**400 W servo motor for 60 mm machine axes**

**Who and why**
- We sell servo drives to builders of robots and small machines, under our own name. They need an AC servo motor with built-in position feedback that bolts to the usual 60 mm seat.

**Output**
- 400 W: 1.27 N m continuous at 3000 rpm; 4.46 N m peak; 6000 rpm top
- Continuous rating holds on a 250 x 250 x 6 mm aluminium plate in 40 °C air
- Rotor inertia 0.35 to 0.6 kg cm²; even running at creep speed

**Our amplifier**
- Three-phase, 200 V class, 2.7 A continuous, 9.3 A peak; power cores 0.75 mm²
- Position: 1,048,576 counts a turn, 5 V supply, one RS-485 pair; no battery
- Torque in the right direction from switch-on

**Machine side**
- 60 mm square seat, four M5 screws on a 70 mm circle on the diagonals, driven from the motor's side
- Pilot 50 h7, 3 mm high; plain shaft 14 h6, 30 mm long
- Side load 245 N at 25 mm from the seat, thrust 74 N either way, for 10,000 h at 3000 rpm

**Limits**
- At most 110 mm behind the seat and 1.5 kg
- Within the 60 mm square, but for connectors: up to 10 mm above it, on one side
- IP65 with plugs fitted, except where the shaft leaves; oil mist
- Earthed metalwork; 1500 V test, winding to housing
- Encoder connection stays clean until the plug goes on

**Business**
- 100,000 a year; factory cost up to $80
- Maker: a motor manufacturer with press, machining, winding, moulding, electronics and clean assembly departments, and suppliers for castings, forgings, profiles, magnets, glass, rubber and sheet metal

## Design

**What the amplifier and the 60 mm square leave me**

The amplifier fixes the winding from both sides. At 2.7 A I need at least 1.27 / 2.7 = 0.47 N m/A. At 6000 rpm the back EMF has to stay under 200 V between phases, which caps the constant at about 0.55. I aim for the middle.

The mounting screws sit 35 mm from the axis on the diagonals and are driven from behind, so the body needs a groove along each corner for its whole length. A 59.5 mm square with 6.5 mm groove radii leaves room for a round core of 56 mm, with a wall of 1.75 mm at the middle of each flat.

Length decides the winding. Distributed coils cross each other at the ends, and I would allow 15 mm beyond the stack at each end for that. Coils wound round single teeth stand out only 2 mm of insulator plus five layers of 0.55 mm, or 4.75 mm. The distributed winding would add about 20 mm to a 98.5 mm body and break the 110 mm limit. So I take twelve teeth and ten poles, one coil to a tooth. That pairing has 60 small cogging steps a turn, and magnets thinner at their edges (1.8 mm against 2.9 mm) soften them further.

A one-piece stator ring would have to be wound through slot openings of about 1.8 mm, with space left for the needle between the coils. I split the ring into twelve T-shaped segments, wind each in the open, and slide them together. Segments also nest in the steel strip, where a ring wastes its slots and the strip's corners, and the $80 needs that saving at this volume. Progressive dies dimple the 0.5 mm sheets so that they leave the press as finished stacks.

Each tooth takes 47 turns of 0.5 mm wire. Four coils in series make 188 turns, and 188 x 0.933 x 0.275 mWb x 5 pole pairs x 3/√2 gives 0.51 N m/A. Rated torque then takes 2.5 A, and 6000 rpm gives 0.51 / 3 x 628 x √3 = 185 V warm. A mean turn of 105 mm makes about 1.7 ohm a phase, so warm copper sheds about 42 W at rated torque. That heat has to reach the machine's plate, so the whole winding is cast in filled epoxy and the aluminium frame is shrunk over the core.

**Rotor**

With a 35 mm bore and a 0.4 mm running gap, the rotor is 34.2 mm across. The core gives about 0.17 kg cm², the magnets 0.15, the brass balance plates 0.055, and shaft and rings the rest: 0.45 in all, inside the asked band. A much thinner rotor would fall out of it, since inertia goes nearly with the fourth power of diameter. At 6000 rpm each 6.3 g magnet pulls outward with about 38 N. The 0.2 mm glass wrap holds them: 10 x 38 / 2π over 8 mm² is 8 MPa, of the hundreds it can bear.

**Which bearing stays put**

The side load acts 31 mm ahead of the front bearing's centre, and the bearings are 68 mm apart. The front one sees 245 x 99 / 68 = 357 N, the rear one 112 N. A 14 mm shaft wants a 15 mm bore behind it, so a 6202 goes in front; a 6000 is enough behind. Bending in the 15 mm journal is 23 MPa, or some 70 at its relief groove, against about 250 for C45 steel in rotating bending.

The encoder disc sits next to the rear bearing with a 0.1 mm gap to its mask. Aluminium outgrows steel by about 0.05 mm over the bearing span when the motor is 70 K warm. If the front bearing were fixed, the gap would open by half as the motor warms. So the rear bearing is clamped on both rings and the front outer ring floats. A wave spring loads it with 100 N, more than the 74 N thrust, so at that load a pull on the shaft doesn't lift the rotor off the rear bearing. Bearing play and width would upset that spring, so a shim is picked for each motor. With a push, the rear bearing carries 174 N of thrust, an equivalent load of 0.46 x 112 + 1.4 x 174 = 295 N with C3 clearance. At 4.6 kN capacity that is about 20,000 h at 3000 rpm.

**Housing in four slices**

The frame has one section from end to end, so it is an extrusion in 6063, sawn and bored. A casting 51.5 mm deep would need draft that a 1.75 mm wall can't spare. In steel the frame would weigh 255 g instead of 88 g, and with brackets to match the 1.5 kg would be gone. The two brackets have bosses, ribs and pockets, so they are die-cast in A380 and machined only at fits, joints and holes.

The power socket reaches in to 27.2 mm from the axis, inside the core's 28 mm radius, so it has to sit behind the core. That makes a fourth slice: a moulded thermoset band that insulates the phase pins and closes round the coil board. It interrupts the earth, so a copper strap of 0.96 mm², more than the 0.75 mm² supply core, runs from the socket's earth pin to a screw in the frame, and bare faces and the tie screws carry earth on to both brackets.

Four M3 x 70 screws clamp the slices. At 1 kN each and a friction of 0.1, the front joint holds about 12 N m at a 29 mm radius, against 4.46 N m peak. A hot test must show that the moulded band's creep leaves 0.4 kN a screw. A dowel keys core and band to the frame. O-rings seal both bracket spigots, an elastic bead seals frame to band, and epoxy beds the socket.

**Twenty bits without more bearings**

An encoder module with its own bearings and coupling would add something like 20 mm, and cost. A magnetic chip is cheaper, but its usable resolution beside a motor falls well short of 20 bits. I put a glass disc straight on the motor shaft: 2048 lines, each divided 512 times, make 1,048,576 counts. Three pole tracks tell the amplifier where the magnets stand at switch-on, so no battery is needed.

The price is careful fitting. The disc is centred on the running shaft before its glue cures, and a graded shim under its hub sets the mask gap. A sleeve 0.3 mm round the hub keeps bearing oil from the optics.

The cover is moulded PBT with a rubber gasket squeezed from 1.5 to 1.2 mm, and ribs that stop it there. The encoder socket stands on top under a soft cap. Inside, a five-wire ribbon rolls in a chute as the cover closes.

**Assembly and service**

Nearly everything goes in along the axis. The wound ring drops into the frame at 180 °C, the board is soldered, the band goes on, and the epoxy is cast. Front bracket, spring, shim, rotor, stator and rear bracket follow, then the ties, the encoder and the cover. For service, four screws free the cover, the ribbon unplugs, and after three more screws the encoder board lifts off the LED's pins without soldering. A new board needs the gap shim picked again, its mask lined up and the magnet angle stored. The cast stator can't be rewound.

**Check against the brief**

- 1.27 N m at 3000 rpm: 2.5 A of the 2.7 A allowed, before iron loss and drag and on an estimated flux. That has to be measured, and turns added if it's low. Holding it on the plate in 40 °C air: to be tested.
- 4.46 N m peak: to be tested. I estimate 4.53 N m at 9.3 A as the teeth saturate, which is a thin margin; a field calculation has to confirm it, or the stack must grow.
- 6000 rpm: to be tested. The back EMF stays under 200 V, at 185 V warm and about 197 V with cold magnets, but that leaves little voltage to drive current, so torque there will be low. The amplifier's lowest voltage, and any field weakening, have to be asked for.
- Inertia: met, 0.45 kg cm². Creep-speed evenness: to be tested.
- Counts, 5 V, one pair, no battery: disc and wires suit them, but the chips that divide the lines and drive the pair aren't in the model yet. Torque direction at switch-on: given by the pole tracks once those chips are in, coarsely until the index passes.
- Seat, pilot, shaft, screws from behind: met, drawn to the sizes asked; an M5 head needs 4.25 mm round its axis and has 4.5.
- Shaft loads for 10,000 h: met by calculation, about 20,000 h at the rear bearing. Hot and at worst tolerance the spring may drop to about 77 N, barely over the thrust, and too little with the rotor's 4 N added when the shaft points down. It has to be raised to about 120 N, which still leaves 16,000 h.
- Length: met, 98.5 mm. Mass: met, under 1.3 kg.
- Outline: met. The cap stands 7.9 mm above the square and the power socket 0.5 mm, on the same side.
- IP65 and oil mist: to be tested. The shaft opening has no seal, so the motor shouldn't hang shaft-up under dripping oil; whether any will is a question to the buyer. Mist can pass the front bearing's shields, so a contact-sealed 6202 has to go in.
- Earth: the strap is thick enough, but resistance through bare faces and tie screws to both brackets has to be measured. 1500 V: to be tested on every stator.
- Clean encoder connection: met by the cap.
- 100,000 a year: not shown. Dies, moulds and extrusion suit it, but cycle times for 1.2 million coils have to be worked out, and the two graded shims need automatic gauging.
- $80: not costed. Nested segments, cast brackets, the extruded frame and an encoder without bearings serve it.

design.py (build123d, millimetres) builds the pieces and their assembly, and ends with product, the parts list, where each made piece names the folder of its shop programs. Its other words: bodies: what moves as one, the first standing still; joins: how the copies of a body hold; joints: a tree, each at 0 in the pose drawn; flexible: thin and springy; cables: drawn only; order: each copy with the way it comes from, and how far; show: about six seconds of the product at work; stands: false if it is held, hung or bolted down; mounted: what a wall, door or bench holds; set: formed after fitting; in_place: wound, tied or threaded where it sits; yearly: how many are made in a year; spec: the ratings, loads, sizes and flows of such a product; drives: what moves each axis; tools: tool points with their payload. Part 1 of 3:

FILE: design.py
"""AC servo motor, 400 W, 1.27 N m at 3000 rpm, on a 60 mm flange, with a 20-bit optical encoder.

Pieces are built with the shaft along z, the output end toward +z and the connectors toward +y.
"""
from itertools import groupby
from math import atan2, cos, degrees, hypot, pi, radians, sin, tan

from build123d import *


# Stations: how far each seam lies behind the mounting face
FLANGE_T, NECK_END, FRAME_END, BAND_END, BRACKET_END, COVER_START, LENGTH = 6, 9.5, 61, 70, 75.2, 76.4, 98.5

# Standard faces: 60 mm servo flange, four M5 bolts on PCD 70, pilot 50 h7, plain shaft 14 h6
FLANGE, FLANGE_R, BOLT_PCD, BOLT_HOLE = 60, 5, 70, 5.5
PILOT_D, PILOT_H, PILOT_H7 = 50, 3, 0.01
OUTPUT_D, OUTPUT_L = 14, 30

# Body section: a square with a groove along each corner for the mounting bolts
BODY, FLAT, GROOVE_R, EDGE_R, SEAM = 59.5, 38.4, 6.5, 0.8, 0.15
TIE_AT, TIE_D, TIE_L, TIE_HOLE = (26.6, -16.4), 3, 70, 3.4
TIE_SEAT, TIE_POCKET_R, TIE_WASHER_T, TIE_SPRING_T = 1.5, 3.3, 0.5, 0.7
COVER_SCREW_AT, COVER_SCREW_L = (26.2, 16.2), 22
SMALL_D, SMALL_HOLE = 2.5, 2.9  # M2.5 and its clearance hole
KEYS = [(180, -7), (270, -10)]  # side of the body, and offset along that side
KEY_W, KEY_TIP, KEY_H, KEY_T, KEY_ROOM = 4.5, 3.7, 2, 1.4, 0.15
CAST_DRAFT, CORE_DRAFT, MOULD_DRAFT, DEEP_DRAFT = 1.5, 4, 0.5, 1
LEAD_IN, ROOT_R, EDGE_BREAK = 0.3, 0.5, 0.3
SPIGOT_PLAY = 0.02  # in each of three spigots, so the bearings line up within 0.03
CORD, GLAND_DEPTH, GLAND_W = 1, 0.8, 1.3  # O-rings, squeezed by a fifth

# Shielded C3 bearings 6202 and 6000: bore, outside, width, outside of the inner ring
FRONT_BEARING, REAR_BEARING = (15, 35, 11, 21.4), (10, 26, 8, 15.1)
FRONT_BEARING_AT, REAR_BEARING_AT = 0.5, BAND_END
JOURNAL_M5, SEAT_H7 = 0.01, 0.01
SHIM_BORE, SHIM_T, WAVE_FITTED, WAVE_T, WAVE_PRESS = 25, 0.5, 1.2, 0.5, 0.2  # the shim is made up to between 0.3 and 1.2 in steps of 0.05, to set the spring's height

# Front bracket, inside
SHAFT_HOLE, FRONT_SPIGOT_H, FRONT_GLAND_AT = 15, 3, 0.8
FRONT_BOSS_R, FRONT_BOSS_END, TROUGH_R, TROUGH_FLOOR = 20.3, 11, 26, 3
RIBS, RIB_W, RIB_H, LOBE_CORE_D, LOBE_CORE_H = 8, 3, 5.5, 3.4, 5.5
PILOT_RELIEF, PILOT_RELIEF_H, PILOT_RELIEF_DRAFT = (19.5, 22.8), 2, 15

# Stator: twelve T-shaped segments, each wound by itself
TEETH, SHEET, STACK, STACK_AT = 12, 0.5, 40, 17
SHEETS = round(STACK / SHEET)
CORE_D, BORE_D, SHRINK_FIT = 56, 35, 0.1  # bore JS6, ring of segments gauged to 0.02: at 95 C, 0.02 of the fit is left at the least
LAND_D, LAND_L, LAND_RAMP = 55, 2.5, 1.5  # the core stops on this land in the frame
DOWEL_D, DOWEL_L, DOWEL_PROUD, DOWEL_R, DOWEL_TURN, DOWEL_PLAY = 2, 10, 2, 28.5, 30, 0.06  # it clocks core and band to the frame
TOOTH_W, TOOTH_ROOT, YOKE_FLAT, SHOE_T, SHOE_ARC = 4.4, 18.45, 24.8, 0.6, 24
RIDGE_AT, RIDGE_R, RIDGE_PLAY = 26.7, 0.5, 0.02
DIMPLE_D, DIMPLE_H, DIMPLE_PRESS, TOOTH_DIMPLES = 1, 0.25, 0.02, [(19.2, 0), (25.2, 0)]
# Film shuts in each coil side: from wire to steel it is 1.5 round the film's edges, and 0.9 and two films lie between two phases
LINER_T, LINER_R, LINER_OVER, LINER_LIP, LINER_PLAY = 0.125, 0.25, 1.5, 2.5, 0.05
SADDLE_R, WINDOW, SADDLE_PLATE_R = 0.5, (2.8, 2), 26.4
SADDLE_H = LINER_OVER + SADDLE_R
INNER_SUPPORT, OUTER_SUPPORT, LEAD_SLOT = (0.8, 8.4, 4.2), (1, 11, 4.1), 1.6  # thick, wide, high
TERMINAL_AT, TERMINAL_D, TERMINAL_L, TERMINAL_GRIP = (25.55, 2), 0.6, 5.5, 2.5
TERMINAL_BOSS, BOARD_POST_W = (1.6, 2.4, 4.7), 1.8

# Winding: 47 turns of 0.5 copper (0.54 over the enamel) a tooth, four coils in series a phase, in star.
# Warm, 188 turns x 0.933 x 0.275 mWb x 5 pole pairs x 3 / 1.414 = 0.51 N m/A: 1.38 N m at 2.7 A, and 4.53 at 9.3 A as the teeth saturate.
# Cold, a phase has 1.7 ohm and 2.4 mH, and 6000 rpm give 197 V between two phases
WIRE, ENAMELLED, WIRE_PITCH = 0.5, 0.54, 0.55
LAYERS = [(10, 0), (1, 10), (9, 0), (1, 10), (9, 4)]  # first and last turn, in wires from the root
COIL_ROOT, COIL_SIDE = TOOTH_ROOT + LINER_T, TOOTH_W / 2 + LINER_T
COIL_BOARD_T, COIL_BOARD_AT, COIL_BOARD_D, COIL_BOARD_BORE, TERMINAL_HOLE = 1.2, 62.8, 53.4, 36, 1
RESIN_FRONT, RESIN_NOSE_R = 11.6, 25.7

# Rear band, inside
BAND_BORE, BAND_SPIGOT_H, REGISTER_D, REGISTER_L, BAND_GLAND_AT = 53.8, 2, 50, 3.3, 1.2
BAND_CORE_D, BAND_CORE_H = 3.4, 2.8
SEALANT_T, SEALANT_LIP, SEALANT_R, TIE_PAD_R = 0.3, 0.5, (28.4, 29.1), 6

# Power socket (earth, U, two empty brake ways, V, W) and earth strap. The pins pass between the coils' terminals, 1.9 clear of them
POWER_AT, POWER_W, POWER_L, POWER_BASE, POWER_TOP, POWER_PLAY = 62.6, 26, 5.6, 27.2, 30.5, 0.15
POWER_WAYS, POWER_PITCH, POWER_PIN_D, POWER_PIN_AT, POWER_PIN_HOLE = 6, 3.2, 1, 65.3, 1.3
POWER_TAILS = 21.5  # height of the pins' tails in the coil board
EARTH_AT, EARTH_L, EARTH_HEAD, EARTH_WASHER, EARTH_POCKET_R, EARTH_POCKET_H = (-15.7, 26.2), 6, (4.5, 2.5), (4.8, 2.7, 0.45), 2.45, 5
STRAP_T, STRAP_W, STRAP_EYE, STRAP_EYE_HOLE, STRAP_RISER = 0.6, 1.6, 4.8, 2.7, 3.4  # 0.96 mm2 of copper, for a supply core of 0.75

# Rotor: ten poles, 0.4 running gap, 0.45 kg cm2
POLES, ROTOR_FLAT, ROTOR_RIB, ROTOR_DIMPLE_R = 10, 14, 0.6, 11
MAGNET_W, MAGNET_T, MAGNET_EDGE, WRAP_T = 8.2, 2.9, 1.8, 0.2
CORE_SEAT_D, CORE_PLAY, PLATE_D, PLATE_T = 17, 0.05, 33, 3  # core and plates slide on, and are bonded
KEYWAY_W, KEYWAY_H, KEYWAY_START, KEY_PLAY = 3, 1.3, 2.8, 0.1
COLLAR_D, REAR_NECK_D, HUB_SEAT_D, HUB_PLAY, SHAFT_END = 20, 12.5, 8, 0.01, 84.5
HUB_PIN_D, HUB_PIN_L, HUB_PIN_R, HUB_KEYWAY = 1.5, 6, 3.2, (1.6, 4.5)  # this keyway is in line with the core's, under the first magnet, and takes the pin with any gap shim
RELIEF_W, RELIEF_H, END_CHAMFER, CENTRE_HOLE, REAR_CENTRE, HUB_SCREW_L, HUB_THREAD = 1, 0.2, 0.5, 3, 4, 10, 8

# Rear bracket, inside
REAR_SPIGOT_H, REAR_SPIGOT_BORE, RETAINER_NIP = 3, 45.6, 0.2
REAR_BOSS_D, REAR_LIP_D, REAR_LIP_T, REAR_STEP_D, REAR_STEP_H = 31, 21, 1.6, 48.8, 0.8
SPOKE_W, SPOKE_POCKET, SPOKE_POCKET_H = 6, (15.8, 22), 3
RETAINER_D, RETAINER_T, RETAINER_R, RETAINER_TURN, RETAINER_SCREW_L = 43, 0.7, 17.8, 60, 6
RETAINER_BORE, TONGUE_W, TONGUE_R = 27, 6, 11

# Encoder: 2048 lines, each divided 512 times
DISC_AT, DISC_D, DISC_BORE, DISC_T, DISC_PLAY, TRACK_R, OPTICS_TURN = 86.5, 29, 10, 1, 0.3, 12, 180
HUB_D, HUB_FLANGE_D, HUB_FLANGE_T, HUB_END, HUB_GAP = 12.4, 16, 1.2, 88, 0.8
MASK, MASK_GAP, SENSOR = (4, 5, 0.5), 0.1, (5, 6)
GAP_SHIM = (14, 8, 0.5)  # made up to between 0.1 and 0.9 in steps of 0.05, to set the gap between disc and mask
BOARD_T, ENCODER_BOARD_AT, ENCODER_BOARD_D, ENCODER_BOARD_BORE, BOARD_SCREW_HOLE, HARNESS_NOTCH = 1.6, 90, 47, 8, 3, (11, 18.5)
HOLDER_AT, HOLDER_WALL, HOLDER_PLAY, DECK_AT = BRACKET_END + REAR_STEP_H, 1.3, 0.15, 82.3
SLEEVE_GAP, SLEEVE_WALL, SLEEVE_ENDS = 0.3, 1, (79.2, 84.8)  # gap seal round the hub; the gap shim in front of it throws off the bearing's oil
POST_R, POST_D, POST_SCREW_L = 21, 5.2, 20
PEG_R, PEG_D, PEG_COLUMN, PEG_H, PEG_HOLES, GUIDE_H = 18, 1.9, 2.6, 1.5, (2, 2.3), 3.4  # holes in the bracket and in the board
LED_D, LED_PLAY, LED_FLANGE, LED_H, LED_LEAD, LED_PITCH, LED_DROP = 4.7, 0.2, (5.4, 0.6), 4.4, 0.45, 2.54, 1.3
LED_PIN, LED_PIN_R, LED_PIN_L, LED_HEADER_AT, LED_HEADER_BODY = 0.64, 19.5, (3.8, 8.5), 84, 2.5  # pins: in front of and behind the header's seat
RECEPTACLE_D, RECEPTACLE_BORE, RECEPTACLE_L, RECEPTACLE_HOLE = 1.4, 0.9, 2.6, 1.45
CHUTE_W, CHUTE_WALL, CHUTE_ROOF, CHUTE_L = 7.6, 1.6, 24.4, 7
HEADER, HEADER_Y, HEADER_WAYS, HEADER_PITCH, HARNESS_WIRE = (9.5, 4.1, 4.3), 12, 5, 1.25, 0.8  # JST GH, side entry
HARNESS_LOOP_AT, HARNESS_BEND = 80, 2.7

# Encoder cover, its gasket, its socket and the cap on that
COVER_DRAFT, COVER_EDGE_R, COVER_END_R, COVER_WALL = 1, 2, 1.5, 1.8
COVER_SEAT, COVER_SEAT_R, COVER_POCKET, COVER_POCKET_R = 92, 0.4, (22.3, 12), 3.5
GASKET_T, GASKET_HOLE = 1.5, 3
GASKET_PLAY, GASKET_KEY_AT, GASKET_KEY_D, RIB_NOTCH = 0.2, (0, -25.4), 6, 0.5
STOP_RIB, STOP_RIB_R, LOBE_CORE_AT, LOBE_CORE_R = (1.6, 2.2), 24.6, (25.9, -15.4), 2
COVER_KEY_D, COVER_KEY_H = 3, 1.5
SOCKET_AT, SOCKET_SEAT = 88, 29.3
SOCKET_FLANGE, SOCKET_TOWER, SOCKET_NECK = (21.6, 12.6, 1.6), (11.6, 7.2), (9, 3)
NOSE_AT, NOSE_W, NOSE_OUT, NOSE_H = 2.7, 3, 0.5, 1
SOCKET_SCREW_X, SOCKET_SCREW_D, SOCKET_SCREW_L, SOCKET_PILOT, SOCKET_BOSS, SOCKET_PAD = 8.2, 2.2, 6, 1.85, (4.4, 23.2), (14, 27.1)
CAP_WALL, CAP_GRIP = 0.9, 0.25
CAP = [  # height over the socket's seat, width, length, corner radius
    (0.5, 25, 17.2, 7.5), (1.5, 24.8, 16.6, 7.3), (2.5, 24.5, 15.8, 7), (3.5, 23.9, 14.8, 6.6), (4.4, 22.6, 14.1, 6.2), (5.1, 19.6, 13.8, 5.4),
    (5.7, 16.2, 13.7, 4.6), (6.5, 14.4, 13.6, 4.1), (7.4, 13.8, 13.2, 3.8), (8.2, 12.6, 12, 3.3), (8.6, 10, 9.6, 2.6)]
NAMEPLATE, NAMEPLATE_AT = (28, 42, 0.1), 35  # on the far side

UP = (Align.CENTER, Align.CENTER, Align.MIN)
DOWN = (Align.CENTER, Align.CENTER, Align.MAX)
EARTH_TURN, RIB_TURN = (degrees(atan2(y, x)) for x, y in (EARTH_AT, COVER_SCREW_AT))
TOOTH_ANGLES = [k * 360 / TEETH for k in range(TEETH)]
EARTH_PIN_X, *POWER_PIN_X = [(way - (POWER_WAYS - 1) / 2) * POWER_PITCH for way in (0, 1, 4, 5)]
STACK_MIDDLE, STACK_END, RESIN_REAR = STACK_AT + STACK / 2, STACK_AT + STACK, BAND_END - REGISTER_L


def slope(angle, depth):
    return depth * tan(radians(angle))


def turned(point, angle):
    a = radians(angle)
    return point[0] * cos(a) - point[1] * sin(a), point[0] * sin(a) + point[1] * cos(a)


def pattern(point, count=4, start=0):
    """A point and its copies at even steps round the shaft."""
    return [turned(point, start + k * 360 / count) for k in range(count)]


def half_section(*points):
    """A closed outline of (radius, z), to be revolved."""
    with BuildSketch(Plane.XZ) as outline:
        with BuildLine():
            Polyline(*points, close=True)
        make_face()
    return outline.sketch


def body_section(z=0, grow=0, edge=EDGE_R):
    with BuildSketch(Plane.XY.offset(z)) as outline:
        Rectangle(BODY + 2 * grow, BODY + 2 * grow)
        with GridLocations(FLAT + BODY, FLAT + BODY, 2, 2):
            RectangleRounded(BODY - 2 * grow, BODY - 2 * grow, GROOVE_R - grow, mode=Mode.SUBTRACT)
        fillet([v for v in outline.vertices() if max(abs(v.X), abs(v.Y)) > BODY / 2 + grow - 0.01], edge)
    return outline.sketch


def corner_pockets(z, corner, radius):
    """Four pockets that each take away one lobe of the body, from a rounded inner corner outward."""
    size = 4 * radius + 6
    with BuildSketch(Plane.XY.offset(z)) as outline:
        with PolarLocations(0, 4):
            with Locations((corner[0] + size / 2, corner[1] + (size if corner[1] > 0 else -size) / 2)):
                RectangleRounded(size, size, radius)
    return outline.sketch


def key_section(side, offset, play=0):
    """A tapered key of the rear bracket, seen from outside the body."""
    face = Plane(origin=(*turned((BODY / 2, offset), side), 0), x_dir=(*turned((0, 1), side), 0), z_dir=(*turned((1, 0), side), 0))
    with BuildSketch(face) as outline:
        Polygon((-KEY_W / 2 - play, 0), (KEY_W / 2 + play, 0), (KEY_TIP / 2 + play, KEY_H + play), (-KEY_TIP / 2 - play, KEY_H + play), align=None)
    return outline.sketch


# ---------------------------------------------------------------- housing

SPRING_FLOOR = WAVE_FITTED + SHIM_T - FRONT_BEARING_AT


def front_bracket_body():
    """The front bracket before its cut edges are broken."""
    pilot, spigot, seat = (PILOT_D - PILOT_H7) / 2, (CORE_D - SPIGOT_PLAY) / 2, (FRONT_BEARING[1] + SEAT_H7) / 2
    end, gland = -NECK_END - FRONT_SPIGOT_H, -NECK_END - FRONT_GLAND_AT
    with BuildPart() as bracket:
        # the neck blends into the flange
        Box(2 * FLANGE, 2 * FLANGE, FLANGE_T, align=DOWN)
        extrude(body_section(0, (FLANGE - BODY) / 2, EDGE_R + (FLANGE - BODY) / 2), -NECK_END, taper=CAST_DRAFT)
        fillet(bracket.edges(Select.NEW), ROOT_R)
        with BuildSketch():
            RectangleRounded(FLANGE, FLANGE, FLANGE_R)
        extrude(amount=-NECK_END, taper=CAST_DRAFT, mode=Mode.INTERSECT)
        # the pilot's root is undercut, so that a sharp-edged bore seats on the flange
        revolve(half_section((0, 0), (pilot - RELIEF_H, 0), (pilot - RELIEF_H, RELIEF_W / 2), (pilot, RELIEF_W),
                             (pilot, PILOT_H - END_CHAMFER), (pilot - END_CHAMFER, PILOT_H), (0, PILOT_H)))
        # spigot with its O-ring groove
        revolve(half_section((0, -NECK_END), (spigot, -NECK_END), (spigot, gland), (CORE_D / 2 - GLAND_DEPTH, gland),
                             (CORE_D / 2 - GLAND_DEPTH, gland - GLAND_W), (spigot, gland - GLAND_W), (spigot, end + LEAD_IN),
                             (spigot - LEAD_IN, end), (TROUGH_R - 1, end), (TROUGH_R - 1, -FRONT_BOSS_END), (0, -FRONT_BOSS_END)))
        # cored trough round the bearing boss, crossed by ribs
        lean = slope(CORE_DRAFT, -end - TROUGH_FLOOR)
        revolve(half_section((FRONT_BOSS_R, end), (TROUGH_R, end), (TROUGH_R - lean, -TROUGH_FLOOR), (FRONT_BOSS_R + lean, -TROUGH_FLOOR)), mode=Mode.SUBTRACT)
        fillet(bracket.edges().filter_by_position(Axis.Z, -TROUGH_FLOOR, -TROUGH_FLOOR).filter_by(GeomType.CIRCLE), 1)
        with BuildSketch(Plane.XY.offset(1 - TROUGH_FLOOR)):
            with PolarLocations((FRONT_BOSS_R + TROUGH_R) / 2, RIBS):
                Rectangle(TROUGH_R - FRONT_BOSS_R + 1.6, RIB_W)
        extrude(amount=-RIB_H - 1, taper=CORE_DRAFT)
        fillet(bracket.edges(Select.NEW), ROOT_R)
        with BuildSketch(Plane.XY.offset(-NECK_END)):
            with Locations(pattern(COVER_SCREW_AT)):
                Circle(LOBE_CORE_D / 2)
        extrude(amount=LOBE_CORE_H, taper=CORE_DRAFT, mode=Mode.SUBTRACT)
        # cored relief in the pilot's face
        with BuildSketch(Plane.XZ) as relief:
            with Locations((sum(PILOT_RELIEF) / 2, PILOT_H - PILOT_RELIEF_H / 2)):
                Trapezoid(PILOT_RELIEF[1] - PILOT_RELIEF[0], PILOT_RELIEF_H, 90 - PILOT_RELIEF_DRAFT, rotation=180)
            fillet(relief.vertices().group_by(Axis.Y)[0], ROOT_R)
        revolve(mode=Mode.SUBTRACT)
        # bearing seat and shaft opening
        revolve(half_section((0, PILOT_H), (SHAFT_HOLE / 2, PILOT_H), (SHAFT_HOLE / 2, SPRING_FLOOR), (seat, SPRING_FLOOR),
                             (seat, END_CHAMFER - FRONT_BOSS_END), (seat + END_CHAMFER, -FRONT_BOSS_END), (0, -FRONT_BOSS_END)), mode=Mode.SUBTRACT)
        with PolarLocations(BOLT_PCD / 2, 4, 45):
            Hole(BOLT_HOLE / 2)
        with Locations(pattern(TIE_AT)):
            Hole(TIE_D / 2)
    return bracket.part


def make_front_bracket():
    """Die-cast flange with pilot, front bearing seat and a sealed spigot for the frame. Origin on the mounting face."""
    with BuildPart() as bracket:
        add(front_bracket_body())
        # the cut edges that a fitter's hand meets are broken: round the mounting face, at its holes, and in the pilot's face
        mounting_face = bracket.edges().filter_by_position(Axis.Z, 0, 0).filter_by(lambda e: (e @ 0).length > PILOT_D / 2)
        bolt_seats = bracket.edges().filter_by_position(Axis.Z, -FLANGE_T, -FLANGE_T).filter_by(lambda e: e.is_closed)
        pilot_face = bracket.edges().group_by(Axis.Z)[-1].sort_by(SortBy.RADIUS)[:-1]
        chamfer(mounting_face + bolt_seats + pilot_face, EDGE_BREAK)
    return bracket.part


EARTH_DRILL, EARTH_THREAD = 2.05, EARTH_L + 1
DOWEL_AT, DOWEL_SEAT, DOWEL_CHIP_ROOM = turned((DOWEL_R, 0), DOWEL_TURN), DOWEL_L - DOWEL_PROUD, 0.8
FRAME_BORE = [  # radius and station, from the rear: lead-in, seat of the core, relief, land, seat of the front spigot
    (CORE_D / 2 + LEAD_IN, FRAME_END), (CORE_D / 2, FRAME_END - 2 * LEAD_IN), (CORE_D / 2, STACK_AT + 1.5 * RELIEF_W),
    (CORE_D / 2 + RELIEF_H, STACK_AT + RELIEF_W / 2), (CORE_D / 2 + RELIEF_H, STACK_AT), (LAND_D / 2, STACK_AT), (LAND_D / 2, STACK_AT - LAND_L),
    (CORE_D / 2, STACK_AT - LAND_L - LAND_RAMP), (CORE_D / 2, NECK_END + 2 * LEAD_IN), (CORE_D / 2 + LEAD_IN, NECK_END)]


def make_frame():
    """Extruded stator frame. Origin on its front face."""
    length = FRAME_END - NECK_END
    with BuildPart() as frame:
        extrude(body_section(), -length)
        chamfer(frame.edges().filter_by(lambda e: abs(e.bounding_box().size.Z) < 0.01), SEAM)
        revolve(half_section((0, -length), *[(r, NECK_END - station) for r, station in FRAME_BORE], (0, 0)), mode=Mode.SUBTRACT)
        with Locations(pattern(TIE_AT)):
            Hole(TIE_HOLE / 2)
        # seat of the dowel, two thirds of which lie in the wall, and tapped hole for the earth screw
        with Locations((*DOWEL_AT, -length)):
            Cylinder(DOWEL_D / 2, DOWEL_SEAT, align=UP, mode=Mode.SUBTRACT)
            Cylinder((DOWEL_D - 0.1) / 2, DOWEL_SEAT + DOWEL_CHIP_ROOM, align=UP, mode=Mode.SUBTRACT)
        with Locations((*EARTH_AT, -length)):
            Cylinder(SMALL_D / 2, EARTH_THREAD, align=UP, mode=Mode.SUBTRACT)
            Cylinder(EARTH_DRILL / 2, EARTH_THREAD + 1.5, align=UP, mode=Mode.SUBTRACT)
    return frame.part


STRAP_ROOM_TOP = POWER_BASE + 0.2


def band_room():
    """What the rear band leaves open toward the frame: its bore, the pocket for earth screw and strap, and the dowel's slot"""
    depth = RESIN_REAR - FRAME_END
    with BuildPart() as room:
        with BuildSketch(Plane.XY.offset(BAND_SPIGOT_H)):
            Circle(BAND_BORE / 2 + slope(DEEP_DRAFT, depth + BAND_SPIGOT_H))
        extrude(amount=-depth - BAND_SPIGOT_H, taper=DEEP_DRAFT)
        lean = slope(DEEP_DRAFT, EARTH_POCKET_H)
        with BuildSketch(Plane.XY.offset(BAND_SPIGOT_H)):
            with Locations(turned((hypot(*EARTH_AT) - 4, 0), EARTH_TURN)):
                SlotCenterToCenter(8, 2 * (EARTH_POCKET_R + lean), rotation=EARTH_TURN)
            with Locations((EARTH_PIN_X + STRAP_W, STRAP_ROOM_TOP + lean)):
                Rectangle(EARTH_PIN_X + STRAP_W - EARTH_AT[0], 4, align=(Align.MAX, Align.MAX))
        extrude(amount=-EARTH_POCKET_H - BAND_SPIGOT_H, taper=DEEP_DRAFT)
        with BuildSketch(Plane.XY.offset(BAND_SPIGOT_H)):
            with Locations(turned((DOWEL_R - 2, 0), DOWEL_TURN)):
                SlotCenterToCenter(4, DOWEL_D + 2 * DOWEL_PLAY + 2 * slope(MOULD_DRAFT, BAND_SPIGOT_H), rotation=DOWEL_TURN)
        extrude(amount=-DOWEL_PROUD - LEAD_IN - BAND_SPIGOT_H, taper=MOULD_DRAFT)
    return room.part


def socket_window(beyond=1):
    """The power socket's pocket in the top of the band, and the slot through its floor for the pins"""
    front = FRAME_END - POWER_AT + POWER_PLAY
    with BuildPart() as window:
        for floor, width, length in ((POWER_BASE, POWER_W + 2 * POWER_PLAY, POWER_L + 2 * POWER_PLAY),
                                     (POWER_TAILS, POWER_WAYS * POWER_PITCH, POWER_PIN_AT + POWER_PIN_D - POWER_AT)):
            with BuildSketch(Plane((0, floor, front - length / 2 - (POWER_PLAY if floor < POWER_BASE else 0)), x_dir=(1, 0, 0), z_dir=(0, 1, 0))):
                Rectangle(width, length)
            extrude(amount=POWER_TOP + beyond - floor, taper=-MOULD_DRAFT)
    return window.part


def make_seam_sealant():
    """An unbroken elastic bead between frame and band, outside the dowel and the earth screw. The band bears on the frame round the tie screws
    and along its lip. Origin as the band's"""
    with BuildPart() as bead:
        with BuildSketch():
            add(body_section(0, -SEALANT_LIP, EDGE_R - SEALANT_LIP))
            with Locations(pattern(TIE_AT)):
                Circle(TIE_PAD_R, mode=Mode.SUBTRACT)
            Circle(SEALANT_R[1])
            Circle(SEALANT_R[0], mode=Mode.SUBTRACT)
        extrude(amount=-SEALANT_T)
        add(band_room(), mode=Mode.SUBTRACT)
    return bead.part


def make_rear_band():
    """Insulating ring round the coil board; it carries the power socket. Origin on its front face."""
    length, spigot, register = BAND_END - FRAME_END, (CORE_D - SPIGOT_PLAY) / 2, REGISTER_D / 2
    gland, floor = BAND_GLAND_AT - length, register + GLAND_DEPTH
    with BuildPart() as band:
        extrude(body_section(), -length, taper=MOULD_DRAFT)
        chamfer(band.edges().group_by(Axis.Z)[0], SEAM)
        # spigot into the frame, groove for the sealant, and register for the rear bracket with its lead-in and O-ring groove
        revolve(half_section((0, 0), (spigot, 0), (spigot, BAND_SPIGOT_H - LEAD_IN), (spigot - LEAD_IN, BAND_SPIGOT_H), (0, BAND_SPIGOT_H)))
        add([band_room(), socket_window(), make_seam_sealant()], mode=Mode.SUBTRACT)
        revolve(half_section((0, -length), (register + LEAD_IN, -length), (register, LEAD_IN - length), (register, gland), (floor, gland),
                             (floor, gland + GLAND_W), (register, gland + GLAND_W), (register, REGISTER_L - length), (0, REGISTER_L - length)), mode=Mode.SUBTRACT)
        with BuildSketch(Plane.XY.offset(-length)):
            with Locations(pattern(TIE_AT)):
                Circle(TIE_HOLE / 2 + slope(MOULD_DRAFT, length))
        extrude(amount=length, taper=MOULD_DRAFT, mode=Mode.SUBTRACT)
        # cores in the other lobes, which also clear the cover screws' tips
        for place, depth in zip(pattern(COVER_SCREW_AT), (length - DOWEL_PROUD - 2, BAND_CORE_H, length - 2, length - 2)):
            with BuildSketch(Plane.XY.offset(-length)):
                with Locations(place):
                    Circle(BAND_CORE_D / 2)
            extrude(amount=depth, taper=1, mode=Mode.SUBTRACT)
        for side, offset in KEYS:
            extrude(Pos(0, 0, -length) * key_section(side, offset, KEY_ROOM), -KEY_T - KEY_ROOM, mode=Mode.SUBTRACT)
    return band.part


REAR_T = BRACKET_END - BAND_END
REAR_BOSS_END = REAR_BEARING[2] + REAR_LIP_T
TIE_POCKET = (TIE_AT[0] - TIE_POCKET_R, TIE_AT[1] + TIE_POCKET_R)
SEAL_LEAD = LEAD_IN / tan(radians(30))
COVER_KEY_AT = turned((STOP_RIB_R + STOP_RIB[0] / 2, 0), RIB_TURN)


def tie_pockets(beyond=0):
    """The open pockets for the tie screws' heads."""
    depth = REAR_T + beyond - TIE_SEAT
    lean = slope(CORE_DRAFT, depth)
    with BuildPart() as pockets:
        extrude(corner_pockets(-REAR_T - beyond, (TIE_POCKET[0] - lean, TIE_POCKET[1] + lean), TIE_POCKET_R + lean), depth, taper=CORE_DRAFT)
    return pockets.part


def spoke_pockets(beyond=0):
    """Cored pockets between six spokes"""
    draft = 2 * CORE_DRAFT
    lean = slope(draft, beyond)
    with BuildPart() as pockets:
        with BuildSketch(Plane.XY.offset(beyond)) as outline:
            Circle(SPOKE_POCKET[1] + lean)
            Circle(SPOKE_POCKET[0] - lean, mode=Mode.SUBTRACT)
            with PolarLocations(sum(SPOKE_POCKET) / 2, 6):
                Rectangle(10, SPOKE_W - 2 * lean, mode=Mode.SUBTRACT)
            fillet(outline.vertices(), 1.5 + lean)
        extrude(amount=-SPOKE_POCKET_H - beyond, taper=draft)
        fillet(pockets.edges().group_by(Axis.Z)[0], ROOT_R)
    return pockets.part


def locating_holes(beyond=0):
    """In the rear bracket: a notch for the gasket's tongue, and holes for the cover's long rib and the optics holder's peg"""
    with BuildPart() as holes:
        for place, d, depth in ((GASKET_KEY_AT, GASKET_KEY_D, REAR_STEP_H), (COVER_KEY_AT, COVER_KEY_D, REAR_STEP_H + COVER_KEY_H),
                                ((0, -PEG_R), PEG_HOLES[0], PEG_H + LEAD_IN)):
            with Locations((*place, -REAR_T - REAR_STEP_H - beyond)):
                Cylinder(d / 2, depth + beyond, align=UP)
    return holes.part


def make_rear_bracket():
    """Die-cast end shield with the locating bearing's seat. Origin on its joint face."""
    spigot, seat, step = (REGISTER_D - SPIGOT_PLAY) / 2, (REAR_BEARING[1] + SEAT_H7) / 2, -REAR_T - REAR_STEP_H
    with BuildPart() as bracket:
        extrude(body_section(), -REAR_T, taper=CAST_DRAFT)
        add(tie_pockets(), mode=Mode.SUBTRACT)
        for side, offset in KEYS:
            extrude(key_section(side, offset), -KEY_T)
        # spigot, with a lead-in for the O-ring; step that centres gasket and cover; boss that centres the optics holder
        revolve(half_section((0, 0), (spigot, 0), (spigot, REAR_SPIGOT_H - SEAL_LEAD), (spigot - LEAD_IN, REAR_SPIGOT_H), (0, REAR_SPIGOT_H)))
        revolve(half_section((0, -REAR_T), (REAR_STEP_D / 2, -REAR_T), (REAR_STEP_D / 2, step), (REAR_BOSS_D / 2, step),
                             (REAR_BOSS_D / 2, LEAD_IN - REAR_BOSS_END), (REAR_BOSS_D / 2 - LEAD_IN, -REAR_BOSS_END), (0, -REAR_BOSS_END)))
        # recess for the retainer, bearing seat and lip
        revolve(half_section((0, REAR_SPIGOT_H), (REAR_SPIGOT_BORE / 2, REAR_SPIGOT_H), (REAR_SPIGOT_BORE / 2, -RETAINER_NIP), (seat + LEAD_IN, -RETAINER_NIP),
                             (seat, -RETAINER_NIP - LEAD_IN), (seat, -REAR_BEARING[2]), (REAR_LIP_D / 2, -REAR_BEARING[2]),
                             (REAR_LIP_D / 2, -REAR_BOSS_END), (0, -REAR_BOSS_END)), mode=Mode.SUBTRACT)
        add([spoke_pockets(), locating_holes()], mode=Mode.SUBTRACT)
        with Locations(pattern(TIE_AT)):
            Hole(TIE_HOLE / 2)
        with Locations(pattern(COVER_SCREW_AT), pattern((POST_R, 0), 3), pattern((RETAINER_R, 0), 3, RETAINER_TURN)):
            Hole(SMALL_D / 2)
    return bracket.part


def make_bearing_retainer():
    """Spring plate, screwed down flat. Its three tongues, midway between the screws, are drawn into the outer ring, which stands proud by more than its
    width varies: they press with 90 to 260 N in all, at 600 MPa in the plate and 500 N on a screw at the most"""
    with BuildPart() as retainer:
        with BuildSketch() as outline:
            Circle(RETAINER_D / 2)
            Circle(RETAINER_BORE / 2, mode=Mode.SUBTRACT)
            with PolarLocations(TONGUE_R, 3, 60):
                Rectangle(RETAINER_R - TONGUE_R, TONGUE_W, align=(Align.MIN, Align.CENTER))
            fillet([v for v in outline.vertices() if hypot(v.X, v.Y) < RETAINER_R and abs(v.Y) > 0.01], 0.8)
            with PolarLocations(RETAINER_R, 3):
                Circle(SMALL_HOLE / 2, mode=Mode.SUBTRACT)
        extrude(amount=RETAINER_T)
    return retainer.part


def make_cover_gasket():
    """50 Shore A, drawn at its free thickness."""
    with BuildPart() as gasket:
        with BuildSketch():
            add(body_section(0, -slope(CAST_DRAFT, REAR_T), COVER_EDGE_R))
            # it fits round the bracket's step, is clocked by a tongue, and is notched for the ribs
            Circle((REAR_STEP_D + GASKET_PLAY) / 2, mode=Mode.SUBTRACT)
            with Locations(GASKET_KEY_AT):
                Circle((GASKET_KEY_D - GASKET_PLAY) / 2)
            with PolarLocations(STOP_RIB_R + STOP_RIB[0] + RIB_NOTCH, 4, RIB_TURN):
                RectangleRounded(4, STOP_RIB[1] + 2 * RIB_NOTCH, RIB_NOTCH, align=(Align.MAX, Align.CENTER), mode=Mode.SUBTRACT)
            with Locations(pattern(COVER_SCREW_AT)):
                Circle(GASKET_HOLE / 2, mode=Mode.SUBTRACT)
        extrude(amount=-GASKET_T)
    return gasket.part


COVER_L = LENGTH - COVER_START
SOCKET_PLANE = Plane((0, SOCKET_SEAT, COVER_START - SOCKET_AT), x_dir=(1, 0, 0), z_dir=(0, 1, 0))


def cover_room():
    """The inside of the encoder cover, between the screw bosses"""
    depth, seat = COVER_L - COVER_WALL, COVER_START - COVER_SEAT
    with BuildPart() as room:
        with BuildSketch() as outline:
            add(body_section(0, -COVER_WALL, 0.5))
            with Locations(pattern(COVER_SCREW_AT)):
                Circle(SMALL_HOLE / 2 + COVER_WALL + 0.3, mode=Mode.SUBTRACT)
            with Locations(pattern(TIE_AT)):
                Circle(TIE_POCKET_R + 2.2, mode=Mode.SUBTRACT)
            fillet(outline.vertices(), 1)
        extrude(amount=-depth, taper=COVER_DRAFT)
        fillet(room.edges().group_by(Axis.Z)[0], ROOT_R)
        step = depth + seat + COVER_WALL
        corner = [c - COVER_WALL - slope(CORE_DRAFT, step) for c in COVER_POCKET]
        extrude(corner_pockets(-depth, corner, COVER_POCKET_R + COVER_WALL), step, taper=CORE_DRAFT, mode=Mode.SUBTRACT)
        # stop ribs, from the end wall to the rim
        lean = slope(MOULD_DRAFT, depth)
        with BuildSketch(Plane.XY.offset(-depth)):
            with PolarLocations(STOP_RIB_R - lean, 4, RIB_TURN):
                Rectangle(4, STOP_RIB[1] + 2 * lean, align=(Align.MIN, Align.CENTER))
        extrude(amount=depth, taper=MOULD_DRAFT, mode=Mode.SUBTRACT)
        # pad under the socket's O-ring, and bosses for its screws
        with BuildSketch(Plane.XY.offset(-depth)):
            with Locations((0, SOCKET_PAD[1])):
                Rectangle(SOCKET_PAD[0], 4, align=(Align.CENTER, Align.MIN))
        extrude(amount=depth + COVER_START - SOCKET_AT + SOCKET_PAD[0] / 2, taper=COVER_DRAFT, mode=Mode.SUBTRACT)
        with BuildSketch(Plane.XY.offset(-depth)):
            with GridLocations(2 * SOCKET_SCREW_X, 0, 2, 1), Locations((0, SOCKET_BOSS[1])):
                RectangleRounded(SOCKET_BOSS[0], 8, 1.2, align=(Align.CENTER, Align.MIN))
        extrude(amount=depth + COVER_START - SOCKET_AT + SOCKET_BOSS[0] / 2, taper=MOULD_DRAFT, mode=Mode.SUBTRACT)
    return room.part


def cover_screw_holes():
    depth = COVER_SEAT - COVER_START
    with BuildPart() as holes:
        with BuildSketch():
            with Locations(pattern(COVER_SCREW_AT)):
                Circle(SMALL_HOLE / 2 + slope(MOULD_DRAFT, depth))
        extrude(amount=-depth, taper=MOULD_DRAFT)
    return holes.part


def tie_lobe_cores():
    """Blind cores that keep the cover's wall even over the tie screws"""
    with BuildPart() as cores:
        with BuildSketch():
            with Locations(pattern(LOBE_CORE_AT)):
                Circle(LOBE_CORE_R)
        extrude(amount=COVER_WALL - COVER_L, taper=COVER_DRAFT)
    return cores.part


def socket_seat():
    """Flat seat, neck hole, O-ring seat and blind pilot holes for the encoder socket, on z = 0"""
    with BuildPart() as seat:
        with BuildSketch():
            RectangleRounded(SOCKET_FLANGE[0] + 0.4, SOCKET_FLANGE[1] + 0.4, 5.7)
        extrude(amount=1)
        Cylinder(SOCKET_NECK[0] / 2 + 0.1, SOCKET_NECK[1], align=DOWN)
        Cylinder(SOCKET_NECK[0] / 2 + GLAND_W, GLAND_DEPTH, align=DOWN)
        with GridLocations(2 * SOCKET_SCREW_X, 0, 2, 1):
            Cylinder(SOCKET_PILOT / 2, SOCKET_SCREW_L - SOCKET_FLANGE[2] + 0.5, align=DOWN)
    return seat.part


def cover_wall():
    """The cover up to the screws' seats, with a round on their edge."""
    with BuildPart() as wall:
        extrude(body_section(edge=COVER_EDGE_R), COVER_START - COVER_SEAT, taper=COVER_DRAFT)
        fillet(wall.edges().group_by(Axis.Z)[0], COVER_SEAT_R)
    return wall.part


def make_encoder_cover():
    """Origin on its sealing face."""
    with BuildPart() as cover:
        with BuildSketch() as top:
            add(body_section(edge=COVER_EDGE_R))
            lean = slope(COVER_DRAFT, COVER_SEAT - COVER_START)
            pocket = [c + lean for c in COVER_POCKET]
            add(corner_pockets(0, pocket, COVER_POCKET_R - lean), mode=Mode.SUBTRACT)
            ends = [v for v in top.vertices() for x, y in [sorted((abs(v.X), abs(v.Y)), reverse=True)]
                    if (abs(y - pocket[1]) < 0.01 and x > BODY / 2 - 1) or (abs(x - pocket[0]) < 0.01 and y > FLAT / 2 - 1)]
            fillet(ends, COVER_EDGE_R)
        extrude(amount=-COVER_L, taper=COVER_DRAFT)
        fillet(cover.edges().group_by(Axis.Z)[0], COVER_END_R)
        add(cover_wall())
        add(cover_room(), mode=Mode.SUBTRACT)
        add([cover_screw_holes(), tie_lobe_cores()], mode=Mode.SUBTRACT)
        # the ribs' feet centre the cover on the bracket's step and limit the gasket's squeeze; one is longer, so that it seats one way only
        with BuildSketch():
            with PolarLocations(STOP_RIB_R, 4, RIB_TURN):
                Rectangle(*STOP_RIB, align=(Align.MIN, Align.CENTER))
        extrude(amount=COVER_START - BRACKET_END)
        with BuildSketch(Plane.XY.offset(COVER_START - BRACKET_END)):
            with Locations(COVER_KEY_AT):
                Rectangle(*STOP_RIB, rotation=RIB_TURN)
        extrude(amount=COVER_KEY_H, taper=CORE_DRAFT)
        with Locations(SOCKET_PLANE):
            add(socket_seat(), mode=Mode.SUBTRACT)
    return cover.part


def cap_section(height, width, length, radius):
    with BuildSketch(Plane.XY.offset(height)) as outline:
        RectangleRounded(width, length, radius)
    return outline.sketch


def cap_skin():
    with BuildPart() as skin:
        loft([cap_section(*row) for row in CAP])
    return skin.part


def cap_room():
    """The cap's inside: it clears the socket's flange and screws and grips its tower"""
    tower = SOCKET_TOWER[0] - 2 * CAP_GRIP
    rows = [(CAP[0][0], *(size - 2 * CAP_WALL for size in CAP[0][1:3]), CAP[0][3] - CAP_WALL)]
    rows += [(h - 0.5, w - 2 * CAP_WALL, l - 2 * CAP_WALL, r - CAP_WALL) for h, w, l, r in CAP[2:6]]
    with BuildPart() as room:
        loft([cap_section(*row) for row in rows], ruled=True)
        extrude(cap_section(rows[-1][0], tower, tower, 3), SOCKET_TOWER[1] - rows[-1][0])
    return room.part


def make_connector_cap():
    """Soft cap that is pushed over the encoder socket. Origin on the socket's seat."""
    with BuildPart() as cap:
        add(cap_skin())
        add(cap_room(), mode=Mode.SUBTRACT)
    return cap.part


def make_nameplate():
    with BuildPart() as plate:
        with BuildSketch():
            RectangleRounded(*NAMEPLATE[:2], 2)
        extrude(amount=NAMEPLATE[2])
    return plate.part


# ---------------------------------------------------------------- stator

def segment_section():
    """Yoke, tooth and shoe; a ridge on one joint face keys into the neighbour's groove. The groove in the back takes the winder's chuck, and in one segment the dowel."""
    outside, bore, half = (CORE_D + SHRINK_FIT) / 2, BORE_D / 2, 180 / TEETH
    side = [turned((bore, 0), SHOE_ARC / 2), turned((bore + SHOE_T, 0), SHOE_ARC / 2), (TOOTH_ROOT - 0.05, TOOTH_W / 2), (YOKE_FLAT, TOOTH_W / 2),
            (YOKE_FLAT, slope(half, YOKE_FLAT)), turned((outside, 0), half)]
    other = [(x, -y) for x, y in side]
    with BuildSketch() as segment:
        with BuildLine():
            Polyline(*side)
            ThreePointArc(side[-1], (outside, 0), other[-1])
            Polyline(*other)
            ThreePointArc(other[0], (bore, 0), side[0])
        make_face()
        fillet([v for v in segment.vertices() if abs(abs(v.Y) - TOOTH_W / 2) < 0.01], 0.3)
        with Locations(turned((RIDGE_AT, 0), half)):
            Circle(RIDGE_R)
        with Locations(turned((RIDGE_AT, 0), -half)):
            Circle(RIDGE_R + RIDGE_PLAY, mode=Mode.SUBTRACT)
        with Locations((DOWEL_R, 0)):
            Circle(DOWEL_D / 2 + DOWEL_PLAY, mode=Mode.SUBTRACT)
    return segment.sketch


def lamination(section, dimples, pierced=False):
    """Half-sheared dimples stand up as pegs, and press into the pits of the next sheet. A pierced sheet ends a stack flat."""
    with BuildPart() as sheet:
        extrude(section, SHEET, dir=(0, 0, 1))
        with Locations(dimples):
            Cylinder(DIMPLE_D / 2, SHEET if pierced else DIMPLE_H, align=UP, mode=Mode.SUBTRACT)
            if not pierced:
                with Locations((0, 0, SHEET)):
                    Cylinder((DIMPLE_D + DIMPLE_PRESS) / 2, DIMPLE_H, align=UP)
    return sheet.part


def make_stator_lamination():
    return lamination(segment_section(), TOOTH_DIMPLES)


def liner_line():
    """The middle of the film: along the shoe, the tooth and the yoke, and back along the middle of the slot."""
    half, t = 180 / TEETH, LINER_T / 2
    inner, outer, side, apart = TOOTH_ROOT + t, YOKE_FLAT - LINER_PLAY - t, TOOTH_W / 2 + t, (LINER_PLAY + t) / cos(radians(half))
    return [(inner, TOOTH_W / 2 + LINER_LIP), (inner, side), (outer, side), *[(x, slope(half, x) - apart) for x in (outer, inner)]]


def film(points):
    with BuildPart() as liner:
        with BuildSketch():
            with BuildLine():
                FilletPolyline(*points, radius=LINER_R + LINER_T / 2)
            trace(line_width=LINER_T)
        extrude(amount=STACK / 2 + LINER_OVER, both=True)
    return liner.part


def make_slot_liner():
    """Film round one side of a coil. Its long flap stands open for winding, and is then folded hot over the coil, to part it from the next phase.
    Origin on the motor's axis, in the middle of the stack."""
    return film(liner_line())


def saddle_plate():
    with BuildSketch() as plate:
        Circle(SADDLE_PLATE_R)
        with Locations((YOKE_FLAT, 0)):
            Rectangle(5, OUTER_SUPPORT[1] + 1, align=(Align.MIN, Align.CENTER), mode=Mode.INTERSECT)
    return plate.sketch


def dimple_pockets():
    with BuildPart() as pockets:
        with Locations(TOOTH_DIMPLES):
            Cylinder(DIMPLE_D / 2 + 0.05, 2 * DIMPLE_H, align=UP)
    return pockets.part


def make_tooth_insulator():
    """Saddle for the end turns, with an inner and an outer coil support and a window for the resin. It lies on z = 0."""
    with BuildPart() as insulator:
        with Locations((TOOTH_ROOT - 0.4, 0)):
            Box(YOKE_FLAT - TOOTH_ROOT + 0.8, TOOTH_W, SADDLE_H, align=(Align.MIN, Align.CENTER, Align.MIN))
        fillet(insulator.edges().filter_by(Axis.X).group_by(Axis.Z)[-1], SADDLE_R)
        extrude(saddle_plate(), SADDLE_H)
        with BuildSketch():
            with Locations((TOOTH_ROOT, 0)):
                Rectangle(*INNER_SUPPORT[:2], align=(Align.MAX, Align.CENTER))
        extrude(amount=INNER_SUPPORT[2], taper=MOULD_DRAFT)
        with BuildSketch(Plane.XY.offset(SADDLE_H)):
            with Locations((YOKE_FLAT, 0)):
                Rectangle(*OUTER_SUPPORT[:2], align=(Align.MIN, Align.CENTER))
        extrude(amount=OUTER_SUPPORT[2] - SADDLE_H, taper=MOULD_DRAFT)
        with BuildSketch():
            with Locations(((TOOTH_ROOT + YOKE_FLAT) / 2, 0)):
                RectangleRounded(*WINDOW, 0.5)
        extrude(amount=SADDLE_H, mode=Mode.SUBTRACT)
    return insulator.part


TERMINALS = [(TERMINAL_AT[0], side * TERMINAL_AT[1]) for side in (-1, 1)]  # start and finish of the coil
TERMINAL_FOOT, BOARD_SEAT = TERMINAL_BOSS[2] - TERMINAL_GRIP, COIL_BOARD_AT - STACK_END


def make_terminal_insulator():
    """The saddle at the lead end. It sits on the last lamination's pegs, is moulded round two terminal pins, and has two posts on which the coil board lies."""
    with BuildPart() as insulator:
        add(make_tooth_insulator())
        with BuildSketch(Plane.XY.offset(SADDLE_H)):
            with Locations([(YOKE_FLAT, y) for _, y in TERMINALS]):
                Rectangle(*TERMINAL_BOSS[:2], align=(Align.MIN, Align.CENTER))
            Circle(SADDLE_PLATE_R, mode=Mode.INTERSECT)
        extrude(amount=TERMINAL_BOSS[2] - SADDLE_H, taper=MOULD_DRAFT)
        with BuildSketch(Plane.XY.offset(SADDLE_H)):
            with Locations((YOKE_FLAT, 0)), GridLocations(0, OUTER_SUPPORT[1] - BOARD_POST_W, 1, 2):
                Rectangle(OUTER_SUPPORT[0], BOARD_POST_W, align=(Align.MIN, Align.CENTER))
        extrude(amount=BOARD_SEAT - SADDLE_H, taper=MOULD_DRAFT)
        with Locations((YOKE_FLAT, 0, SADDLE_H)):
            Box(4, LEAD_SLOT, BOARD_SEAT, align=UP, mode=Mode.SUBTRACT)
        with Locations([(*p, TERMINAL_FOOT) for p in TERMINALS]):
            add(rod(TERMINAL_D, TERMINAL_L), mode=Mode.SUBTRACT)
        add(dimple_pockets(), mode=Mode.SUBTRACT)
    return insulator.part


def rod(d, length):
    with BuildPart() as pin:
        Cylinder(d / 2, length, align=UP)
        chamfer(pin.edges().filter_by(GeomType.CIRCLE), 0.15 * d)
    return pin.part

def bent_wire(points, d, radius):
    with BuildPart() as wire:
        with BuildLine() as path:
            FilletPolyline(*points, radius=radius)
        with BuildSketch(Plane(points[0], z_dir=Vector(points[1]) - Vector(points[0]))):
            Circle(d / 2)
        sweep(path=path.line)
    return wire.part


def wire_place(k):
    return COIL_ROOT + (k + 0.5) * WIRE_PITCH


LEAD_H, HOOK = SADDLE_H + (len(LAYERS) + 0.5) * WIRE_PITCH, (TERMINAL_D + ENAMELLED) / 2 + 0.01
FINISH_X = wire_place(LAYERS[-1][1] - 1)


def coil_path():
    """The wire's corners, and the radius of each. It steps along the tooth and climbs a layer at the front end, so that it lies straight in the slots."""
    side, end, lead = COIL_SIDE - SADDLE_R, STACK / 2 + SADDLE_H - SADDLE_R, -STACK / 2 - LEAD_H
    (pin, start), (_, finish) = TERMINALS
    places = []
    for layer, (first, last) in enumerate(LAYERS):
        way = 1 if last > first else -1
        places += [(wire_place(k), SADDLE_R + (layer + 0.5) * WIRE_PITCH) for k in range(first, last + way, way)]
    entry = -end - places[0][1]
    path = [(point, WIRE_PITCH) for point in (
        (pin, start + HOOK, lead), (pin - HOOK - 0.1, start + HOOK, lead), (pin - HOOK - 0.1, start - HOOK, lead), (pin + HOOK, start - HOOK, lead),
        (pin + HOOK, 0, lead), (pin + HOOK, 0, entry), (places[0][0], 0, entry))]
    for (x, r), (next_x, next_r) in zip(places, [*places[1:], (FINISH_X, places[-1][1])]):
        path += [((x, -side - r, z), r) for z in (-end - r, end + next_r)]
        path += [((next_x, side + next_r, z), next_r) for z in (end + next_r, -end - next_r)]
    path[-1] = ((FINISH_X, side + next_r, lead), next_r - WIRE_PITCH)
    return path + [((x, y, lead), WIRE_PITCH) for x, y in (
        (FINISH_X, finish - HOOK), (pin + HOOK, finish - HOOK), (pin + HOOK, finish + HOOK), (pin - HOOK, finish + HOOK), (pin - HOOK, finish))]


def step_over(corner, radius, middle):
    """A corner of the front end, in which the wire moves half a step along the tooth: three bends round the saddle's edge."""
    x, y, z = corner
    way = 1 if y > 0 else -1
    bends = ((x, 5, 5, 0.5), ((x + middle) / 2, 45, 35, 0.97), (middle, 85, 5, 0.5))  # place, angle, half the bend, share of the radius
    return [((place, y + way * (u - radius), z + v - radius), share * radius)
            for place, angle, half, share in bends[::-way] for u, v in [turned((radius / cos(radians(half)), 0), angle)]]


def make_coil():
    """Layer-wound tooth coil, drawn over its enamel. Origin as the slot liner's. Of the two turns round each terminal pin one is drawn"""
    bends = []
    for front, run in groupby(coil_path(), lambda bend: bend[0][2] > 0):
        run = list(run)
        middle = (run[0][0][0] + run[-1][0][0]) / 2
        bends += [bend for corner in run for bend in step_over(*corner, middle)] if front else run
    points, radii = zip(*bends)
    return bent_wire(points, ENAMELLED, radii[1:-1])


def make_coil_board():
    """Joins the twelve coils into three phases and a star point."""
    with BuildPart() as board:
        with BuildSketch():
            Circle(COIL_BOARD_D / 2)
            Circle(COIL_BOARD_BORE / 2, mode=Mode.SUBTRACT)
            with PolarLocations(0, TEETH), Locations(TERMINALS):
                Circle(TERMINAL_HOLE / 2, mode=Mode.SUBTRACT)
            with Locations([(x, POWER_TAILS) for x in POWER_PIN_X]):
                Circle(POWER_PIN_HOLE / 2, mode=Mode.SUBTRACT)
        extrude(amount=COIL_BOARD_T)
    return board.part


POWER_PIN_Z = FRAME_END - POWER_PIN_AT


def make_power_socket():
    """Housing of the flat six-way power socket, with a polarising notch and two M2 nuts for its plug. Origin as the band's."""
    with BuildPart() as socket:
        with Locations((0, POWER_BASE, FRAME_END - POWER_AT)):
            Box(POWER_W, POWER_TOP - POWER_BASE, POWER_L, align=(Align.CENTER, Align.MIN, Align.MAX))
        chamfer(socket.edges().filter_by(Plane.XZ), LEAD_IN)
        top = Plane((0, POWER_TOP, POWER_PIN_Z), x_dir=(1, 0, 0), z_dir=(0, 1, 0))
        with BuildSketch(top):
            RectangleRounded(POWER_WAYS * POWER_PITCH, 3.2, 0.6)
            with Locations((POWER_PIN_X[1], 1.2)):
                Rectangle(2.4, 2)
        extrude(amount=POWER_BASE + 0.8 - POWER_TOP, mode=Mode.SUBTRACT)
        with BuildSketch(top):
            with Locations([(x, 0) for x in (EARTH_PIN_X, *POWER_PIN_X)]):
                Circle(POWER_PIN_D / 2)
        extrude(amount=POWER_BASE - POWER_TOP, mode=Mode.SUBTRACT)
        with BuildSketch(top):
            with GridLocations(POWER_W - 3.6, 0, 2, 1):
                Circle(1)
        extrude(amount=POWER_BASE + 0.5 - POWER_TOP, mode=Mode.SUBTRACT)
    return socket.part


def make_power_pin():
    """Right-angle contact of the power socket. Origin as the socket's."""
    return bent_wire([(0, POWER_TOP - 0.6, POWER_PIN_Z), (0, POWER_TAILS, POWER_PIN_Z), (0, POWER_TAILS, FRAME_END - COIL_BOARD_AT)], POWER_PIN_D, POWER_PIN_D)


def make_earth_pin():
    """Straight contact of the power socket; it stands higher than the others, so that it makes first. Origin as the socket's."""
    with BuildPart() as pin:
        with BuildSketch(Plane((0, POWER_TAILS, POWER_PIN_Z), z_dir=(0, 1, 0))):
            Circle(POWER_PIN_D / 2)
        extrude(amount=POWER_TOP - 0.1 - POWER_TAILS)
    return pin.part


STRAP_H = POWER_PIN_AT - POWER_PIN_D / 2 - STRAP_T - FRAME_END
STRAP_TAB = (EARTH_PIN_X - EARTH_AT[0], EARTH_AT[1] - POWER_TAILS)


def make_earth_strap():
    """From the earth screw up over the coil board, which it doesn't touch, to a tab under the earth pin. Origin under the screw; +z is to the rear."""
    near, far, tab, t = STRAP_RISER - STRAP_T / 2, STRAP_RISER + STRAP_T / 2, STRAP_TAB[0], STRAP_T
    with BuildPart() as strap:
        with BuildSketch(Plane.XZ) as side:
            Polygon((0, 0), (far, 0), (far, STRAP_H), (tab, STRAP_H), (tab, STRAP_H + t), (near, STRAP_H + t), (near, t), (0, t), align=None)
            for corners, radius in ((((far, 0), (near, STRAP_H + t)), 2 * t), (((near, t), (far, STRAP_H)), t)):
                fillet([v for v in side.vertices() if any(hypot(v.X - x, v.Y - y) < 0.01 for x, y in corners)], radius)
        extrude(amount=STRAP_W / 2, both=True)
        with Locations((tab, -STRAP_W / 2, STRAP_H)):
            Box(STRAP_W, STRAP_TAB[1] + STRAP_W / 2, t, align=(Align.CENTER, Align.MIN, Align.MIN))
        Cylinder(STRAP_EYE / 2, t, align=UP)
        Hole(STRAP_EYE_HOLE / 2)
    return strap.part


def coil_pocket():
    """The room that one wound tooth takes in the resin."""
    inward = (Align.MIN, Align.CENTER, Align.MAX)
    with BuildPart() as pocket:
        for layers, start in ((len(LAYERS) - 1, TOOTH_ROOT), (len(LAYERS), FINISH_X - WIRE_PITCH / 2)):
            build = layers * WIRE_PITCH
            with BuildSketch(Plane.YZ.offset(start)):
                RectangleRounded(2 * (COIL_SIDE + build), STACK + 2 * (SADDLE_H + build), SADDLE_R + build)
            extrude(amount=YOKE_FLAT - start)
        for start, (thick, wide, high) in ((TOOTH_ROOT - INNER_SUPPORT[0], INNER_SUPPORT), (YOKE_FLAT, OUTER_SUPPORT)):
            with Locations([(start, 0, way * (STACK + high) / 2) for way in (1, -1)]):
                Box(thick, wide, high, align=(Align.MIN, Align.CENTER, Align.CENTER))
        extrude(saddle_plate(), STACK / 2 + SADDLE_H, both=True)
        with Locations((FINISH_X - WIRE_PITCH / 2, 0)):
            Box(YOKE_FLAT - FINISH_X + WIRE_PITCH / 2, 2 * (COIL_SIDE + build), STACK / 2 + LEAD_H + WIRE_PITCH / 2, align=inward)
        with Locations((YOKE_FLAT - WIRE_PITCH / 2, 0)):
            Box(OUTER_SUPPORT[0] + WIRE_PITCH / 2, OUTER_SUPPORT[1], STACK / 2 + BOARD_SEAT, align=inward)
            Box(TERMINAL_BOSS[0] + WIRE_PITCH / 2, 2 * TERMINAL_AT[1] + TERMINAL_BOSS[1], STACK / 2 + BOARD_SEAT, align=inward)
        with Locations(TERMINALS):
            Cylinder(TERMINAL_HOLE / 2, STACK / 2 + TERMINAL_FOOT + TERMINAL_L, align=DOWN)
    return pocket.part


RESIN_STEP = NECK_END + FRONT_SPIGOT_H + LEAD_IN
# Radius and station of the faces that the potting tool forms: the nose mould's, and the mandrel's, which lies on the teeth
NOSE_FACE = [(CORE_D / 2, RESIN_STEP), (RESIN_NOSE_R, RESIN_STEP), (RESIN_NOSE_R - slope(CORE_DRAFT, RESIN_STEP - RESIN_FRONT), RESIN_FRONT),
             (BORE_D / 2 + slope(DEEP_DRAFT, STACK_AT - RESIN_FRONT), RESIN_FRONT), (BORE_D / 2, STACK_AT)]
MANDREL_FACE = [(BORE_D / 2, STACK_END), (BORE_D / 2 + slope(DEEP_DRAFT, RESIN_REAR - STACK_END), RESIN_REAR)]
